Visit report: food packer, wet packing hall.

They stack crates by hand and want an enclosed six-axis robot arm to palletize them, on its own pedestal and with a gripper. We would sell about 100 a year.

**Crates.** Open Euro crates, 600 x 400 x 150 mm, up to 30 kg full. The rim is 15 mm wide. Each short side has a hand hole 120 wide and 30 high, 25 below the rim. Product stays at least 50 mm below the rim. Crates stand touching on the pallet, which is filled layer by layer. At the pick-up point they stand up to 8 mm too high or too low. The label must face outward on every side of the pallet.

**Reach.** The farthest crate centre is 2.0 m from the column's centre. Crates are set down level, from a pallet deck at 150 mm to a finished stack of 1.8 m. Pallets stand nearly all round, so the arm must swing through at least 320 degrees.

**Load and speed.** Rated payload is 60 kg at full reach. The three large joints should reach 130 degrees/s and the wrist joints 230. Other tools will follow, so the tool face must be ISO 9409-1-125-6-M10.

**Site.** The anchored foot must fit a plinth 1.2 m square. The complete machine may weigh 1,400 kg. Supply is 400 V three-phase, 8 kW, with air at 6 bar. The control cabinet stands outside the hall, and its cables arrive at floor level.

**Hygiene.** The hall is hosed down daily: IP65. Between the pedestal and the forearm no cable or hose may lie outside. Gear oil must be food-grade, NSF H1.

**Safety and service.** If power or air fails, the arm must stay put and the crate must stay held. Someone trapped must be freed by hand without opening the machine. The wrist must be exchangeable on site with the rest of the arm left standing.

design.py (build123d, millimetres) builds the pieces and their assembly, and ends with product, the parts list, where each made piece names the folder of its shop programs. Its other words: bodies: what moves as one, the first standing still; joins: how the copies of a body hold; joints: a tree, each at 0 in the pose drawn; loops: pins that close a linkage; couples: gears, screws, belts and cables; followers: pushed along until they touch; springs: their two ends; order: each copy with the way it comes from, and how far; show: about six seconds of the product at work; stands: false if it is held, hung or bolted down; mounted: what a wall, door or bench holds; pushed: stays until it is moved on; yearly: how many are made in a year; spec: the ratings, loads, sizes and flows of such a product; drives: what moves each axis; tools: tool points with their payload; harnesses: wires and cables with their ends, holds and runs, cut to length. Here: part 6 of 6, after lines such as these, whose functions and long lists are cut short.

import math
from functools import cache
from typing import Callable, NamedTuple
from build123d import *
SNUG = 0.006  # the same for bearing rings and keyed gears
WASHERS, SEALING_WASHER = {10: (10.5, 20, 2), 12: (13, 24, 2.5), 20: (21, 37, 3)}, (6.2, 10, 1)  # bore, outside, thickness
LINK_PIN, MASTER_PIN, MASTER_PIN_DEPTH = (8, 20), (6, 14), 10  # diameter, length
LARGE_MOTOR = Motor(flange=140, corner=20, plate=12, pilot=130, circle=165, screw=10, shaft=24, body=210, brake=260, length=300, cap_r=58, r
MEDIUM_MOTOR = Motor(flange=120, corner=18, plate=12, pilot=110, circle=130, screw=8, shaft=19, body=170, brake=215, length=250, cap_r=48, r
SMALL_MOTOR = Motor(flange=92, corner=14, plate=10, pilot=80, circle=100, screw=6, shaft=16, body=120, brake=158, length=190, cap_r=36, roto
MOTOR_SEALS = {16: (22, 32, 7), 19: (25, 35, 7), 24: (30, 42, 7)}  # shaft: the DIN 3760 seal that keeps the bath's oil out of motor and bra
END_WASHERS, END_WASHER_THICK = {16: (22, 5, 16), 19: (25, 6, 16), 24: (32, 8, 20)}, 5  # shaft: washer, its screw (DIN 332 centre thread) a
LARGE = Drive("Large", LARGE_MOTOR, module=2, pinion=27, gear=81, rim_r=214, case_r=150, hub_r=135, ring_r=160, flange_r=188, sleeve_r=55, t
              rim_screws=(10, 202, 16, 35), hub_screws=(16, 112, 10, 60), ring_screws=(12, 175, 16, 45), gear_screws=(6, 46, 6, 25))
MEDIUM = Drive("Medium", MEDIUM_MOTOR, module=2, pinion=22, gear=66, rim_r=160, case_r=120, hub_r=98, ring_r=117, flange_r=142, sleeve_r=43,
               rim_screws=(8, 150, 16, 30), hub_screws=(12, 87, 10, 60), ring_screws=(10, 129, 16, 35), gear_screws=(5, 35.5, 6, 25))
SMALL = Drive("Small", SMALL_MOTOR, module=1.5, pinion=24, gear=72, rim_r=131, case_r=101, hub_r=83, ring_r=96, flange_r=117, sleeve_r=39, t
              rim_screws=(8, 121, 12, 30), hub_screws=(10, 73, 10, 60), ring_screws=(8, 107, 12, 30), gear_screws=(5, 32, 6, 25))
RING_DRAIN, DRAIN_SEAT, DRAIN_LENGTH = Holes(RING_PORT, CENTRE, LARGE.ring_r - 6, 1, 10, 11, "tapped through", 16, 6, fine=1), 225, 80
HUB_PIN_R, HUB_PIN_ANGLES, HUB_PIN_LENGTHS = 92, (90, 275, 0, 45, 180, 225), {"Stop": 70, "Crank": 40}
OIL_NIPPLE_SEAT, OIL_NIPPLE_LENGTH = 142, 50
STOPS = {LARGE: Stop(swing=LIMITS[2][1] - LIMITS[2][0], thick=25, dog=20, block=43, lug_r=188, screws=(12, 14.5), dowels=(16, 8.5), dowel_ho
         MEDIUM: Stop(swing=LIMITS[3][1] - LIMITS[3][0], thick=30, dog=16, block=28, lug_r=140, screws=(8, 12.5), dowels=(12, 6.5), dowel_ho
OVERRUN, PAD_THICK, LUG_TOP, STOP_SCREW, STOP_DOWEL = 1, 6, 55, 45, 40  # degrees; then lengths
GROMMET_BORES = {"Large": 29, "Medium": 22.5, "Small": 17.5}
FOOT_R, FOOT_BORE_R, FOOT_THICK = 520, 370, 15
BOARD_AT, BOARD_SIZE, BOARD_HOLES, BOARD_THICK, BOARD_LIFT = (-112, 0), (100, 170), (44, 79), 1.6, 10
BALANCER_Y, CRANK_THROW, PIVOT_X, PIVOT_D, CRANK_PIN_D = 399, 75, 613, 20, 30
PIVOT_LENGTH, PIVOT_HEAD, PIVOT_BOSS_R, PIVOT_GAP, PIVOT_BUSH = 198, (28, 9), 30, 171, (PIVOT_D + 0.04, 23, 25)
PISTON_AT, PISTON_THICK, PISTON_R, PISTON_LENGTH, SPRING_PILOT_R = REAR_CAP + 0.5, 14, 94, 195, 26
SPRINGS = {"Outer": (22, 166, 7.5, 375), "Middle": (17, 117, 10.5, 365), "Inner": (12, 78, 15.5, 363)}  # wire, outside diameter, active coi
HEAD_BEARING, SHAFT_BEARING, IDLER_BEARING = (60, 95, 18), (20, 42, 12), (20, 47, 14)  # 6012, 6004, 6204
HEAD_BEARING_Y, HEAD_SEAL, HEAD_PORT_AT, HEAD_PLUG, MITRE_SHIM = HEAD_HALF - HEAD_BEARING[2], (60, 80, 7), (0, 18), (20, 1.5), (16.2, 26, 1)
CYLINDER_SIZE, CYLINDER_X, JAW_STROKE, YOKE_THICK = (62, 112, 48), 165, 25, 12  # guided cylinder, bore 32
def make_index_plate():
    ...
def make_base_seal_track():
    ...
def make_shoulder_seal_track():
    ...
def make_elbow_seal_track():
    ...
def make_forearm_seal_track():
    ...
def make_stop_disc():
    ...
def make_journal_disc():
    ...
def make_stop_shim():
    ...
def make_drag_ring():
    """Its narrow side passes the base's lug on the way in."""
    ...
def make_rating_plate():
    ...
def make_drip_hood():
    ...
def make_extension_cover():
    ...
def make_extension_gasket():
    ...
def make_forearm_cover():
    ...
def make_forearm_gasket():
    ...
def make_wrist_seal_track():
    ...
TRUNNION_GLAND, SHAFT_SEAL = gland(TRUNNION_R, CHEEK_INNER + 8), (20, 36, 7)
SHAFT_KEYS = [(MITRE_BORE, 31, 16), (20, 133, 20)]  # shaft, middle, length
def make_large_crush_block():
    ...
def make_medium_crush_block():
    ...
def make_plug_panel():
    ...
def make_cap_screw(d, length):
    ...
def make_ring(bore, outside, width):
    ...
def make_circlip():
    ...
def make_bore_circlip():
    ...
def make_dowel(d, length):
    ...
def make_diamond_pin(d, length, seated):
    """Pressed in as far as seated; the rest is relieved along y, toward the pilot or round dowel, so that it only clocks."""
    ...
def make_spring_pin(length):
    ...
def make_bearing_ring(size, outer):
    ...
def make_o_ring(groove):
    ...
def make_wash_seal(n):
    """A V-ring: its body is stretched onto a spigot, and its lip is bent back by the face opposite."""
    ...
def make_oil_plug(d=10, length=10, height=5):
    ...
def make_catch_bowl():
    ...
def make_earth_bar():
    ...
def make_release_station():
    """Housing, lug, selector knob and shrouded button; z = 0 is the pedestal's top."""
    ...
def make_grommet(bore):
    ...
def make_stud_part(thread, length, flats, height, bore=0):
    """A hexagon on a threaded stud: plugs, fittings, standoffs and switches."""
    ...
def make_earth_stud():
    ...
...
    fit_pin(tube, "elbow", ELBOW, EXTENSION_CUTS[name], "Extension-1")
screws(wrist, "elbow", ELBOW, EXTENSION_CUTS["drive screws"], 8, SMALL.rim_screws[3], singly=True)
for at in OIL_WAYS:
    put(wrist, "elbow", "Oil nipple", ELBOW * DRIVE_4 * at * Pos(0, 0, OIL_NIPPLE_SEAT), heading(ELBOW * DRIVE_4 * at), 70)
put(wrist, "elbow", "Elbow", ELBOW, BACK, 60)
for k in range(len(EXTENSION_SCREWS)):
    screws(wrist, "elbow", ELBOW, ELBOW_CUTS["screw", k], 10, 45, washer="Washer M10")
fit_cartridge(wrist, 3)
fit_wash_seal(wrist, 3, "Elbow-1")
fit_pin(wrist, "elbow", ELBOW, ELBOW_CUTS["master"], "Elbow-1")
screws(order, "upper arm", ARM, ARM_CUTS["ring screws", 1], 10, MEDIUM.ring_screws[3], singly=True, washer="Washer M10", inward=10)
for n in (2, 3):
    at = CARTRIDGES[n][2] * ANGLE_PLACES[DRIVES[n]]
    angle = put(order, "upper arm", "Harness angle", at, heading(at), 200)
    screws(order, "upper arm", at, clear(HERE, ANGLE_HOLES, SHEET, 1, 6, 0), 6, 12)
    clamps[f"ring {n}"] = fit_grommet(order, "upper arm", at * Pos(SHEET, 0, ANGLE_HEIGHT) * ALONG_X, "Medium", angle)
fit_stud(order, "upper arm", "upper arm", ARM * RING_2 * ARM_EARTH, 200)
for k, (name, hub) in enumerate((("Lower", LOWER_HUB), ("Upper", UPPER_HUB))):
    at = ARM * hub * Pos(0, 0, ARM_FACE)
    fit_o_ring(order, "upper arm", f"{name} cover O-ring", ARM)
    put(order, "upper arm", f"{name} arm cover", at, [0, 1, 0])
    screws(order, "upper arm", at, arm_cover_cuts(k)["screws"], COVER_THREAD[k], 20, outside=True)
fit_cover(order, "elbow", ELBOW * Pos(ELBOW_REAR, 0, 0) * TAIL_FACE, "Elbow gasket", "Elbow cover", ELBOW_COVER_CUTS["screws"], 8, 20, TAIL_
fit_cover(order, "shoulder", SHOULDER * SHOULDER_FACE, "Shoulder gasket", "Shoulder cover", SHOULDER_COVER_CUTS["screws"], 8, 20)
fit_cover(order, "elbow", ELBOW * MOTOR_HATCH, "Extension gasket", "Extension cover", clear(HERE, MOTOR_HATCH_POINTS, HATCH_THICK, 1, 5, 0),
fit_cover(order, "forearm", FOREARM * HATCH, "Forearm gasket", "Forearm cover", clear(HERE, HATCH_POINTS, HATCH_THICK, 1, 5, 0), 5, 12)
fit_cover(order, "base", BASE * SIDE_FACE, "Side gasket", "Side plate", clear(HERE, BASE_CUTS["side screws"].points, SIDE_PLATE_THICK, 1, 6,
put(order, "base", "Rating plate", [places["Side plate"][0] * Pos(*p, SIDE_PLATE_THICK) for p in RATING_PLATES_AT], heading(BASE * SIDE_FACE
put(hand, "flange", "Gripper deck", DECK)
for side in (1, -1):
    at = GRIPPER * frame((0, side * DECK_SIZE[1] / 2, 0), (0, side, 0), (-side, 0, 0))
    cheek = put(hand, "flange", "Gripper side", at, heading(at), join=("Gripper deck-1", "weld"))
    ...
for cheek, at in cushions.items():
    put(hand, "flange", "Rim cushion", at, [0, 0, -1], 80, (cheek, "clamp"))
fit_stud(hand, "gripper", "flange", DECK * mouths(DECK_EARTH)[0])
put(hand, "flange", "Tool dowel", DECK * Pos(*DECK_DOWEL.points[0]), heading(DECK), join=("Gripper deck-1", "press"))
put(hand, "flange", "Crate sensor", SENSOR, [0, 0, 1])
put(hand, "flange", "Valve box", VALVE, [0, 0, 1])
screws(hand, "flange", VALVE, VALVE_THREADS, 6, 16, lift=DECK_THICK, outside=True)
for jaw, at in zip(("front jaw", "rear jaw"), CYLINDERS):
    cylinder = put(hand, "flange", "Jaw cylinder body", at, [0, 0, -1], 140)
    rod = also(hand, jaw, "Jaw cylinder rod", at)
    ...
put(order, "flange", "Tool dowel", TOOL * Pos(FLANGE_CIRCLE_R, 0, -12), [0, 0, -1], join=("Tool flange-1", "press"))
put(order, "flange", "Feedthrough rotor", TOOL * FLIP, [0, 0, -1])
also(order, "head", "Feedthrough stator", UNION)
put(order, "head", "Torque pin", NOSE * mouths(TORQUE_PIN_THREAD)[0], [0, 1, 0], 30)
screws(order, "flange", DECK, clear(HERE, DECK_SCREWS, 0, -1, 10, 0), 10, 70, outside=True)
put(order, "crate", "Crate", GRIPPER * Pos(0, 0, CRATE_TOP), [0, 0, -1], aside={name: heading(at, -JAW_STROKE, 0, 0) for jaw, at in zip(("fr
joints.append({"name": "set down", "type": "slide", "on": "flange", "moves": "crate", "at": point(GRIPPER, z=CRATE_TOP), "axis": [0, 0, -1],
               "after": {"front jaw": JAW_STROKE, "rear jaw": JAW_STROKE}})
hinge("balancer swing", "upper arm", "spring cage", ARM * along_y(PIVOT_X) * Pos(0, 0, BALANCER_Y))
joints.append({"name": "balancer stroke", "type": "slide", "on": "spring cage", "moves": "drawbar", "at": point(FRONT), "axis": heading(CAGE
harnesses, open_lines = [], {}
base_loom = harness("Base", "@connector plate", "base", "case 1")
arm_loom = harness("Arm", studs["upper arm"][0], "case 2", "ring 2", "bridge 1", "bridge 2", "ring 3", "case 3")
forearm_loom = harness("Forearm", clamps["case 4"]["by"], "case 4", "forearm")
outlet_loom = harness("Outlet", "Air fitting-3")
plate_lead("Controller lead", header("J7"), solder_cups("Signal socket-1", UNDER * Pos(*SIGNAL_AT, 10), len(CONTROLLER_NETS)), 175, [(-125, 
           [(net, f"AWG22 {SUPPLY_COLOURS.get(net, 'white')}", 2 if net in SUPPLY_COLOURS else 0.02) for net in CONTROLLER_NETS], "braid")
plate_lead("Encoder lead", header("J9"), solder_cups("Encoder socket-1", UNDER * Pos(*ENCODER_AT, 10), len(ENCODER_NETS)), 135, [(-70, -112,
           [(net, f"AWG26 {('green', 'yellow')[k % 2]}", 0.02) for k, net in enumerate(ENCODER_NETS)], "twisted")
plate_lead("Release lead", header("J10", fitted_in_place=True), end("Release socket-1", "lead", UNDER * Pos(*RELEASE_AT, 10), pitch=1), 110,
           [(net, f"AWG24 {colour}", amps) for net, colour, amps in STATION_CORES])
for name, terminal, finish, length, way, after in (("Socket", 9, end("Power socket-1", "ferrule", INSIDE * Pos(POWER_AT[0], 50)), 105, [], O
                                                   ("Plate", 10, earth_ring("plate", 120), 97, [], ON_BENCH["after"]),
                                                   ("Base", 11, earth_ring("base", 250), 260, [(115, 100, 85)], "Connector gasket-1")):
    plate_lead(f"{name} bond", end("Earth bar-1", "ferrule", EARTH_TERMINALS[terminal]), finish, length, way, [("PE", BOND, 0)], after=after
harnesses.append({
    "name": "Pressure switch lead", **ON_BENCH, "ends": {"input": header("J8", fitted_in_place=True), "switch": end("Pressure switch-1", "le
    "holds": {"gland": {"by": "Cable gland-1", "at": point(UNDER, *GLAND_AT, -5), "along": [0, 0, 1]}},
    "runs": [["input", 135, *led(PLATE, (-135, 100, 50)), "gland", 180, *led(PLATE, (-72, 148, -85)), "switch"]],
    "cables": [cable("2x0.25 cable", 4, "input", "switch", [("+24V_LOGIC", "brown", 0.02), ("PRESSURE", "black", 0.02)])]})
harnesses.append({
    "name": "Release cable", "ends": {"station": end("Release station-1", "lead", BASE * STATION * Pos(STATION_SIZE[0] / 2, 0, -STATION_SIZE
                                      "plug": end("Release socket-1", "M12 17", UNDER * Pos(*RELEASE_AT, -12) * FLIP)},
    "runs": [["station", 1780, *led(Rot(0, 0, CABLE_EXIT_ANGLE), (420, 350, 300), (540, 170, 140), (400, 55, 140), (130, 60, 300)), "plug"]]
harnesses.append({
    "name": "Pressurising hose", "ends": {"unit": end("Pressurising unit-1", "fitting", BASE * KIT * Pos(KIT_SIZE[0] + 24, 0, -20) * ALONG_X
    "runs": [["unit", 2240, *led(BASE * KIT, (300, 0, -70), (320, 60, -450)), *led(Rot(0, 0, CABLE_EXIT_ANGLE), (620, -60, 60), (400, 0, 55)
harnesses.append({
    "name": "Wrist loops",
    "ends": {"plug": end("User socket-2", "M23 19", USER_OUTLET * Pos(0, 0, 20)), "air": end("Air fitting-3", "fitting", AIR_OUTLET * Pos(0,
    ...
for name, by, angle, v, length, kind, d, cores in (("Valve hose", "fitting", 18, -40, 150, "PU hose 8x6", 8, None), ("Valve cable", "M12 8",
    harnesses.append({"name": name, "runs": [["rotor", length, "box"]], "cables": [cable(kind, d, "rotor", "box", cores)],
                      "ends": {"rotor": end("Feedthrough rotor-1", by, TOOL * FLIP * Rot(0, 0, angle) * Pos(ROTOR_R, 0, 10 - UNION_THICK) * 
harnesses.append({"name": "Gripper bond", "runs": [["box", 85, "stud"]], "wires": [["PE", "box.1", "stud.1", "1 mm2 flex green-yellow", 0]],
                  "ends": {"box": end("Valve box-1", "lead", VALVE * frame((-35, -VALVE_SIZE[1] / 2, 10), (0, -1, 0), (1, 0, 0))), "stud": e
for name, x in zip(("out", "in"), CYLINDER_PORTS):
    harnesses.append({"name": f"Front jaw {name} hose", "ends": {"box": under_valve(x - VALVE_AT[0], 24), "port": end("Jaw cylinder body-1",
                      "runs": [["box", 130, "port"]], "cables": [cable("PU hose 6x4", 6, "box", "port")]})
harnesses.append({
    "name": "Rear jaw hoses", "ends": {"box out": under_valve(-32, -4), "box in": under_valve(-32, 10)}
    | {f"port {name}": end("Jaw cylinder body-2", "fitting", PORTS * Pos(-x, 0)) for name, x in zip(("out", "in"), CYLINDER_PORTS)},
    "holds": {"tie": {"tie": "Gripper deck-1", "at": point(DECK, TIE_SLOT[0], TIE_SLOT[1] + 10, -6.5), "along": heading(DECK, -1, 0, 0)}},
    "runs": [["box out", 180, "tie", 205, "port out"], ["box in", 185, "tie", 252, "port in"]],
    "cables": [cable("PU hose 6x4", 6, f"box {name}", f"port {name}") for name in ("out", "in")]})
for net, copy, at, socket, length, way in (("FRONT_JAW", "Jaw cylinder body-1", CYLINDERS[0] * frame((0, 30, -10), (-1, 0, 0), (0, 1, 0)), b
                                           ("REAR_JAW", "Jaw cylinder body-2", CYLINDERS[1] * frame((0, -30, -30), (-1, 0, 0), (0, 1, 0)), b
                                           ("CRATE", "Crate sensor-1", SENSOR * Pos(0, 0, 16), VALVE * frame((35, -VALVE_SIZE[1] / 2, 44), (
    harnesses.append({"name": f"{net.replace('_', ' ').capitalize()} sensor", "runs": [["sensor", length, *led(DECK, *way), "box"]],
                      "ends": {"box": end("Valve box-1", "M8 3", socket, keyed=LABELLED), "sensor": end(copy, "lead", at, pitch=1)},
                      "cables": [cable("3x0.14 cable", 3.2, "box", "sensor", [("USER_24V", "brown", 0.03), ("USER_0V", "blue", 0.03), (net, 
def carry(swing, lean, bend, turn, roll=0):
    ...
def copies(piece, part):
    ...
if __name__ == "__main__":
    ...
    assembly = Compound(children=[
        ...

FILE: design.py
        *copies("Feedthrough rotor", make_feedthrough_rotor()),  # Feedthrough rotor
        *copies("Feedthrough stator", make_feedthrough_stator()),  # Feedthrough stator
        *copies("Torque pin", make_torque_pin()),  # Torque pin
        *copies("Base seal track", make_base_seal_track()),  # Base seal track
        *copies("Shoulder seal track", make_shoulder_seal_track()),  # Shoulder seal track
        *copies("Elbow seal track", make_elbow_seal_track()),  # Elbow seal track
        *copies("Forearm seal track", make_forearm_seal_track()),  # Forearm seal track
        *copies("Drag ring", make_drag_ring()),  # Drag ring
        *copies("Stop disc", make_stop_disc()),  # Stop disc
        *copies("Stop shim", make_stop_shim()),  # Stop shim
        *copies("Journal disc", make_journal_disc()),  # Journal disc
        *copies("Index plate", make_index_plate()),  # Index plate
        *copies("Rating plate", make_rating_plate()),  # Rating plate
        *copies("Plug panel", make_plug_panel()),  # Plug panel
        *copies("Large crush block", make_large_crush_block()),  # Large crush block
        *copies("Medium crush block", make_medium_crush_block()),  # Medium crush block
        *copies("Forearm gasket", make_forearm_gasket()),  # Forearm gasket
        *copies("Forearm cover", make_forearm_cover()),  # Forearm cover
        *copies("Drip hood", make_drip_hood()),  # Drip hood
        *copies("Wrist seal track", make_wrist_seal_track()),  # Wrist seal track
        *copies("Extension cover", make_extension_cover()),  # Extension cover
        *copies("Extension gasket", make_extension_gasket()),  # Extension gasket
        *copies("Link pin", make_diamond_pin(*LINK_PIN, LINK_PIN[1] / 2)),  # Link pin
        *copies("Mastering pin", make_dowel(MASTER_PIN[0] + 2 * SNUG, MASTER_PIN[1])),  # Mastering pin
        *copies("Stop spring pin", make_spring_pin(HUB_PIN_LENGTHS["Stop"])),  # Stop spring pin
        *copies("Crank spring pin", make_spring_pin(HUB_PIN_LENGTHS["Crank"])),  # Crank spring pin
        *copies("Head oil seal", make_ring(*HEAD_SEAL)),  # Head oil seal
        *copies("Head plug", make_oil_plug(HEAD_PLUG[0], 12, 4)),  # Head plug
        *copies("Mitre shim", make_ring(*MITRE_SHIM)),  # Mitre shim
        *copies("Drain pipe", make_stud_part(10, DRAIN_LENGTH, 17, 8)),  # Drain pipe
        *copies("Catch bowl", make_catch_bowl()),  # Catch bowl
        *copies("Rim cushion", make_rim_cushion()),  # Rim cushion
        *copies("Floor anchor", make_stud_part(20, FOOT_THICK, 30, 18)),  # Floor anchor
        *copies("Base dowel", make_dowel(16, 40)),  # Base dowel
        *copies("Diamond pin", make_diamond_pin(16, 40, 22)),  # Diamond pin
        *copies("Lifting eye", make_lifting_eye()),  # Lifting eye
        *copies("Large reducer hub", make_reducer_hub(LARGE)),  # Large reducer hub
        *copies("Large reducer ring", make_reducer_ring(LARGE)),  # Large reducer ring
        *copies("Large reducer main bearing", make_main_bearing(LARGE)),  # Large reducer main bearing
        *copies("Large reducer oil seal", make_oil_seal(LARGE)),  # Large reducer oil seal
        *copies("Large reducer input", make_reducer_input(LARGE)),  # Large reducer input
        *copies("Large case O-ring", make_o_ring(O_RINGS["Large case O-ring"])),  # Large case O-ring
        *copies("Large motor O-ring", make_o_ring(O_RINGS["Large motor O-ring"])),  # Large motor O-ring
        *copies("Large tube O-ring", make_o_ring(O_RINGS["Large tube O-ring"])),  # Large tube O-ring
        *copies("Oil plug", make_oil_plug()),  # Oil plug
        *copies("Large motor stator", make_motor_stator(LARGE_MOTOR)),  # Large motor stator
        *copies("Large motor rotor", make_motor_rotor(LARGE_MOTOR)),  # Large motor rotor
        *copies("Large motor brake", make_motor_brake(LARGE_MOTOR)),  # Large motor brake
        *copies("Large motor shaft seal", make_ring(*MOTOR_SEALS[LARGE_MOTOR.shaft])),  # Large motor shaft seal
        *copies("Large motor encoder", make_motor_encoder(LARGE_MOTOR)),  # Large motor encoder
        *copies("Large end washer", make_end_washer(*END_WASHERS[LARGE_MOTOR.shaft])),  # Large end washer
        *copies("Large end screw, thread lock", make_end_screw(*END_WASHERS[LARGE_MOTOR.shaft])),  # Large end screw, thread lock
        *copies("Large grommet", make_grommet(GROMMET_BORES["Large"])),  # Large grommet
        *copies("Axis 1 wash seal", make_wash_seal(1)),  # Axis 1 wash seal
        *copies("Power socket", make_power_socket()),  # Power socket
        *copies("Signal socket", make_round_socket()),  # Signal socket
        *copies("User socket", make_round_socket()),  # User socket
        *copies("Air fitting", make_stud_part(16, 12, 19, 18, 6)),  # Air fitting
        *copies("Pressure switch", make_stud_part(12, 8, 27, 36)),  # Pressure switch
        *copies("Board standoff", make_stud_part(3, 6, 5.5, BOARD_LIFT, 3)),  # Board standoff
        *copies("Earth stud", make_earth_stud()),  # Earth stud
        *copies("Washer M20", make_ring(*WASHERS[20])),  # Washer M20
        *copies("Pressurising unit", make_pressurising_unit()),  # Pressurising unit
        *copies("Large stop buffer", make_stop_buffer(LARGE)),  # Large stop buffer
        *copies("Medium grommet", make_grommet(GROMMET_BORES["Medium"])),  # Medium grommet
        *copies("Axis 2 wash seal", make_wash_seal(2)),  # Axis 2 wash seal
        *copies("Pivot bush", make_ring(*PIVOT_BUSH)),  # Pivot bush
        *copies("Crank rod end", make_rod_end(CRANK_PIN_D)),  # Crank rod end

        *copies("Crank rod end ball", make_rod_end_ball(CRANK_PIN_D)),  # Crank rod end ball
        *copies("Pivot O-ring", make_o_ring(O_RINGS["Pivot O-ring"])),  # Pivot O-ring
        *copies("Crank washer", make_ring(11, 34, 3)),  # Crank washer
        *copies("Roll reducer ring", make_wrist_reducer_ring(6)),  # Roll reducer ring
        *copies("Roll reducer hub", make_wrist_reducer_hub(6)),  # Roll reducer hub
        *copies("Roll reducer input", make_roll_reducer_input()),  # Roll reducer input
        *copies("Mitre gear", make_mitre_gear()),  # Mitre gear
        *copies("Set screw, thread lock", make_set_screw(5, 8)),  # Set screw, thread lock
        *copies("Head O-ring", make_o_ring(O_RINGS["Head O-ring"])),  # Head O-ring
        *copies("Axis 6 wash seal", make_wash_seal(6)),  # Axis 6 wash seal
        *copies("Head bearing outer", make_bearing_ring(HEAD_BEARING, outer=True)),  # Head bearing outer
        *copies("Head bearing inner", make_bearing_ring(HEAD_BEARING, outer=False)),  # Head bearing inner
        *copies("Axis 5 wash seal", make_wash_seal(5)),  # Axis 5 wash seal
        *copies("Tilt reducer ring", make_wrist_reducer_ring(5)),  # Tilt reducer ring
        *copies("Tilt reducer hub", make_wrist_reducer_hub(5)),  # Tilt reducer hub
        *copies("Tilt reducer input", make_tilt_reducer_input()),  # Tilt reducer input
        *copies("Shaft bearing outer", make_bearing_ring(SHAFT_BEARING, outer=True)),  # Shaft bearing outer
        *copies("Shaft bearing inner", make_bearing_ring(SHAFT_BEARING, outer=False)),  # Shaft bearing inner
        *copies("Mitre key", make_key(*SHAFT_KEYS[0][::2])),  # Mitre key
        *copies("Gear key", make_key(*SHAFT_KEYS[1][::2])),  # Gear key
        *copies("Small motor stator", make_motor_stator(SMALL_MOTOR)),  # Small motor stator
        *copies("Small motor rotor", make_motor_rotor(SMALL_MOTOR)),  # Small motor rotor
        *copies("Small motor brake", make_motor_brake(SMALL_MOTOR)),  # Small motor brake
        *copies("Small motor shaft seal", make_ring(*MOTOR_SEALS[SMALL_MOTOR.shaft])),  # Small motor shaft seal
        *copies("Small motor encoder", make_motor_encoder(SMALL_MOTOR)),  # Small motor encoder
        *copies("Small end washer", make_end_washer(*END_WASHERS[SMALL_MOTOR.shaft])),  # Small end washer
        *copies("Small end screw, thread lock", make_end_screw(*END_WASHERS[SMALL_MOTOR.shaft])),  # Small end screw, thread lock
        *copies("Circlip", make_circlip()),  # Circlip
        *copies("Idler bearing outer", make_bearing_ring(IDLER_BEARING, outer=True)),  # Idler bearing outer
        *copies("Idler bearing inner", make_bearing_ring(IDLER_BEARING, outer=False)),  # Idler bearing inner
        *copies("Bore circlip", make_bore_circlip()),  # Bore circlip
        *copies("Forearm O-ring", make_o_ring(O_RINGS["Forearm O-ring"])),  # Forearm O-ring
        *copies("Small grommet", make_grommet(GROMMET_BORES["Small"])),  # Small grommet
        *copies("Small reducer hub", make_reducer_hub(SMALL)),  # Small reducer hub
        *copies("Small reducer ring", make_reducer_ring(SMALL)),  # Small reducer ring
        *copies("Small reducer main bearing", make_main_bearing(SMALL)),  # Small reducer main bearing
        *copies("Small reducer oil seal", make_oil_seal(SMALL)),  # Small reducer oil seal
        *copies("Small reducer input", make_reducer_input(SMALL)),  # Small reducer input
        *copies("Small case O-ring", make_o_ring(O_RINGS["Small case O-ring"])),  # Small case O-ring
        *copies("Small motor O-ring", make_o_ring(O_RINGS["Small motor O-ring"])),  # Small motor O-ring
        *copies("Small tube O-ring", make_o_ring(O_RINGS["Small tube O-ring"])),  # Small tube O-ring
        *copies("Extension O-ring", make_o_ring(O_RINGS["Extension O-ring"])),  # Extension O-ring
        *copies("Axis 4 wash seal", make_wash_seal(4)),  # Axis 4 wash seal
        *copies("Medium reducer hub", make_reducer_hub(MEDIUM)),  # Medium reducer hub
        *copies("Medium reducer ring", make_reducer_ring(MEDIUM)),  # Medium reducer ring
        *copies("Medium reducer main bearing", make_main_bearing(MEDIUM)),  # Medium reducer main bearing
        *copies("Medium reducer oil seal", make_oil_seal(MEDIUM)),  # Medium reducer oil seal
        *copies("Medium reducer input", make_reducer_input(MEDIUM)),  # Medium reducer input
        *copies("Medium stop buffer", make_stop_buffer(MEDIUM)),  # Medium stop buffer
        *copies("Medium case O-ring", make_o_ring(O_RINGS["Medium case O-ring"])),  # Medium case O-ring
        *copies("Medium motor O-ring", make_o_ring(O_RINGS["Medium motor O-ring"])),  # Medium motor O-ring
        *copies("Medium tube O-ring", make_o_ring(O_RINGS["Medium tube O-ring"])),  # Medium tube O-ring
        *copies("Medium motor stator", make_motor_stator(MEDIUM_MOTOR)),  # Medium motor stator
        *copies("Medium motor rotor", make_motor_rotor(MEDIUM_MOTOR)),  # Medium motor rotor
        *copies("Medium motor brake", make_motor_brake(MEDIUM_MOTOR)),  # Medium motor brake
        *copies("Medium motor shaft seal", make_ring(*MOTOR_SEALS[MEDIUM_MOTOR.shaft])),  # Medium motor shaft seal
        *copies("Medium motor encoder", make_motor_encoder(MEDIUM_MOTOR)),  # Medium motor encoder
        *copies("Medium end washer", make_end_washer(*END_WASHERS[MEDIUM_MOTOR.shaft])),  # Medium end washer
        *copies("Medium end screw, thread lock", make_end_screw(*END_WASHERS[MEDIUM_MOTOR.shaft])),  # Medium end screw, thread lock
        *copies("Axis 3 wash seal", make_wash_seal(3)),  # Axis 3 wash seal
        *copies("Lower cover O-ring", make_o_ring(O_RINGS["Lower cover O-ring"])),  # Lower cover O-ring
        *copies("Upper cover O-ring", make_o_ring(O_RINGS["Upper cover O-ring"])),  # Upper cover O-ring
        *copies("Crate sensor", make_stud_part(12, 30, 17, 16)),  # Crate sensor
        *copies("Valve box", make_valve_box()),  # Valve box
        *copies("Jaw cylinder body", make_cylinder_body()),  # Jaw cylinder body
        *copies("Jaw cylinder rod", make_cylinder_rod()),  # Jaw cylinder rod
        *copies("Tool dowel", make_dowel(10, 20)),  # Tool dowel
        *copies("Nose O-ring", make_o_ring(O_RINGS["Nose O-ring"])),  # Nose O-ring
        *copies("Tilt ring O-ring", make_o_ring(O_RINGS["Tilt ring O-ring"])),  # Tilt ring O-ring
        *copies("Tilt hub O-ring", make_o_ring(O_RINGS["Tilt hub O-ring"])),  # Tilt hub O-ring
        *copies("Trunnion O-ring", make_o_ring(O_RINGS["Trunnion O-ring"])),  # Trunnion O-ring
        *copies("Mount O-ring", make_o_ring(O_RINGS["Mount O-ring"])),  # Mount O-ring
        *copies("Wrist motor O-ring", make_o_ring(O_RINGS["Wrist motor O-ring"])),  # Wrist motor O-ring
        *copies("Shaft seal", make_ring(*SHAFT_SEAL)),  # Shaft seal
        *copies("Sealing washer", make_ring(*SEALING_WASHER)),  # Sealing washer
        *copies("Washer M10", make_ring(*WASHERS[10])),  # Washer M10
        *copies("Washer M12", make_ring(*WASHERS[12])),  # Washer M12
        *copies("Blanking screw", make_set_screw(16, 16)),  # Blanking screw
        *copies("Oil nipple", make_stud_part(12, OIL_NIPPLE_LENGTH, 17, 8)),  # Oil nipple
        *copies("Large stop dowel", make_dowel(STOPS[LARGE].dowels[0] + 2 * SNUG, STOP_DOWEL)),  # Large stop dowel
        *copies("Medium stop dowel", make_dowel(STOPS[MEDIUM].dowels[0] + 2 * SNUG, STOP_DOWEL)),  # Medium stop dowel
        *copies("Cable gland", make_stud_part(12, 8, 15, 18, 4)),  # Cable gland
        *copies("Earth bar", make_earth_bar()),  # Earth bar
        *copies("Release station", make_release_station()),  # Release station
        *copies("Release socket", make_stud_part(16, 10, 19, 12)),  # Release socket
        *copies("Encoder socket", make_round_socket()),  # Encoder socket
        *copies("Crate", make_crate()),  # Crate
        *copies("Stainless screw M3x8, thread lock", make_cap_screw(3, 8)),  # Stainless screw M3x8, thread lock
        *copies("Stainless screw M4x10, thread lock", make_cap_screw(4, 10)),  # Stainless screw M4x10, thread lock
        *copies("Cap screw M5x8, thread lock", make_cap_screw(5, 8)),  # Cap screw M5x8, thread lock
        *copies("Stainless screw M5x12, thread lock", make_cap_screw(5, 12)),  # Stainless screw M5x12, thread lock
        *copies("Stainless screw M5x20, thread lock", make_cap_screw(5, 20)),  # Stainless screw M5x20, thread lock
        *copies("Cap screw M5x25, thread lock", make_cap_screw(5, 25)),  # Cap screw M5x25, thread lock
        *copies("Cap screw M5x40, thread lock", make_cap_screw(5, 40)),  # Cap screw M5x40, thread lock
        *copies("Cap screw M6x12, thread lock", make_cap_screw(6, 12)),  # Cap screw M6x12, thread lock
        *copies("Cap screw M6x16, thread lock", make_cap_screw(6, 16)),  # Cap screw M6x16, thread lock
        *copies("Stainless screw M6x16, thread lock", make_cap_screw(6, 16)),  # Stainless screw M6x16, thread lock
        *copies("Cap screw M6x20, thread lock", make_cap_screw(6, 20)),  # Cap screw M6x20, thread lock
        *copies("Stainless screw M6x20, thread lock", make_cap_screw(6, 20)),  # Stainless screw M6x20, thread lock
        *copies("Cap screw M6x25, thread lock", make_cap_screw(6, 25)),  # Cap screw M6x25, thread lock
        *copies("Stainless screw M6x25, thread lock", make_cap_screw(6, 25)),  # Stainless screw M6x25, thread lock
        *copies("Stainless screw M6x45, thread lock", make_cap_screw(6, 45)),  # Stainless screw M6x45, thread lock
        *copies("Stainless screw M8x20, thread lock", make_cap_screw(8, 20)),  # Stainless screw M8x20, thread lock
        *copies("Cap screw M8x25, thread lock", make_cap_screw(8, 25)),  # Cap screw M8x25, thread lock
        *copies("Cap screw M8x30, thread lock", make_cap_screw(8, 30)),  # Cap screw M8x30, thread lock
        *copies("Cap screw M8x45, thread lock", make_cap_screw(8, 45)),  # Cap screw M8x45, thread lock
        *copies("Stainless screw M10x20, thread lock", make_cap_screw(10, 20)),  # Stainless screw M10x20, thread lock
        *copies("Cap screw M10x25, thread lock", make_cap_screw(10, 25)),  # Cap screw M10x25, thread lock
        *copies("Stainless screw M10x30, thread lock", make_cap_screw(10, 30)),  # Stainless screw M10x30, thread lock
        *copies("Cap screw M10x35, thread lock", make_cap_screw(10, 35)),  # Cap screw M10x35, thread lock
        *copies("Cap screw M10x45, thread lock", make_cap_screw(10, 45)),  # Cap screw M10x45, thread lock
        *copies("Cap screw M10x60, thread lock", make_cap_screw(10, 60)),  # Cap screw M10x60, thread lock
        *copies("Stainless screw M10x70, thread lock", make_cap_screw(10, 70)),  # Stainless screw M10x70, thread lock
        *copies("Cap screw M12x25, thread lock", make_cap_screw(12, 25)),  # Cap screw M12x25, thread lock
        *copies("Cap screw M12x45, thread lock", make_cap_screw(12, 45)),  # Cap screw M12x45, thread lock
        *copies("Cap screw M12x60, thread lock", make_cap_screw(12, 60)),  # Cap screw M12x60, thread lock
        *copies("Cap screw M12x70, thread lock", make_cap_screw(12, 70)),  # Cap screw M12x70, thread lock
        *copies("Cap screw M16x60, thread lock", make_cap_screw(16, 60)),  # Cap screw M16x60, thread lock
        *copies("Stainless screw M20x60, thread lock", make_cap_screw(20, 60)),  # Stainless screw M20x60, thread lock
    ])

product = {
    "name": "Six-axis washdown robot arm for palletizing crates",
    "yearly": 100,
    "pieces": pieces, "bodies": bodies, "joins": joins, "joints": joints, "couples": couples, "drives": drives, "order": order, "harnesses": harnesses,
    "loops": [{"between": ["drawbar", "shoulder"], "at": point(CRANK_EYE), "axis": [0, 1, 0]}],
    "followers": [{"joint": "drag stop", "between": ["Large stop buffer-1", "Base-1"], "pushed": True}],
    "springs": [{"copy": f"{name} spring-1", "from": ["drawbar", point(PISTON, z=PISTON_THICK)], "to": ["spring cage", point(FRONT)]} for name in SPRINGS],
    "tools": [{"on": "Tool flange-1", "at": point(TOOL), "payload_kg": 60}],
    "stands": False, "mounted": ["Pedestal foot-1", *FLOOR_ANCHORS],
    "show": [{"move": carry(-70, -14, 10, 25, roll=12), "seconds": 1.2},
             {"move": carry(-185, 8, 16, 70), "seconds": 1.4},
             {"move": carry(-185, 32, 8, 70), "seconds": 0.9},
             {"move": {"front jaw": JAW_STROKE, "rear jaw": JAW_STROKE}, "seconds": 0.3},
             {"move": carry(-185, 23.5, 8, 70) | {"set down": 270}, "seconds": 0.5},
             {"move": carry(-185, 32, 8, 70) | {"set down": 0}, "seconds": 0.5},
             {"move": {"front jaw": 0, "rear jaw": 0}, "seconds": 0.3},
             {"move": carry(0, 0, 0, 0), "seconds": 1.9}],
    "spec": {"grams": 1270000, "volts": 400, "watts": 8000, "ip": 65, "mates": [["Tool flange-1", "PCD 125"]]},
}
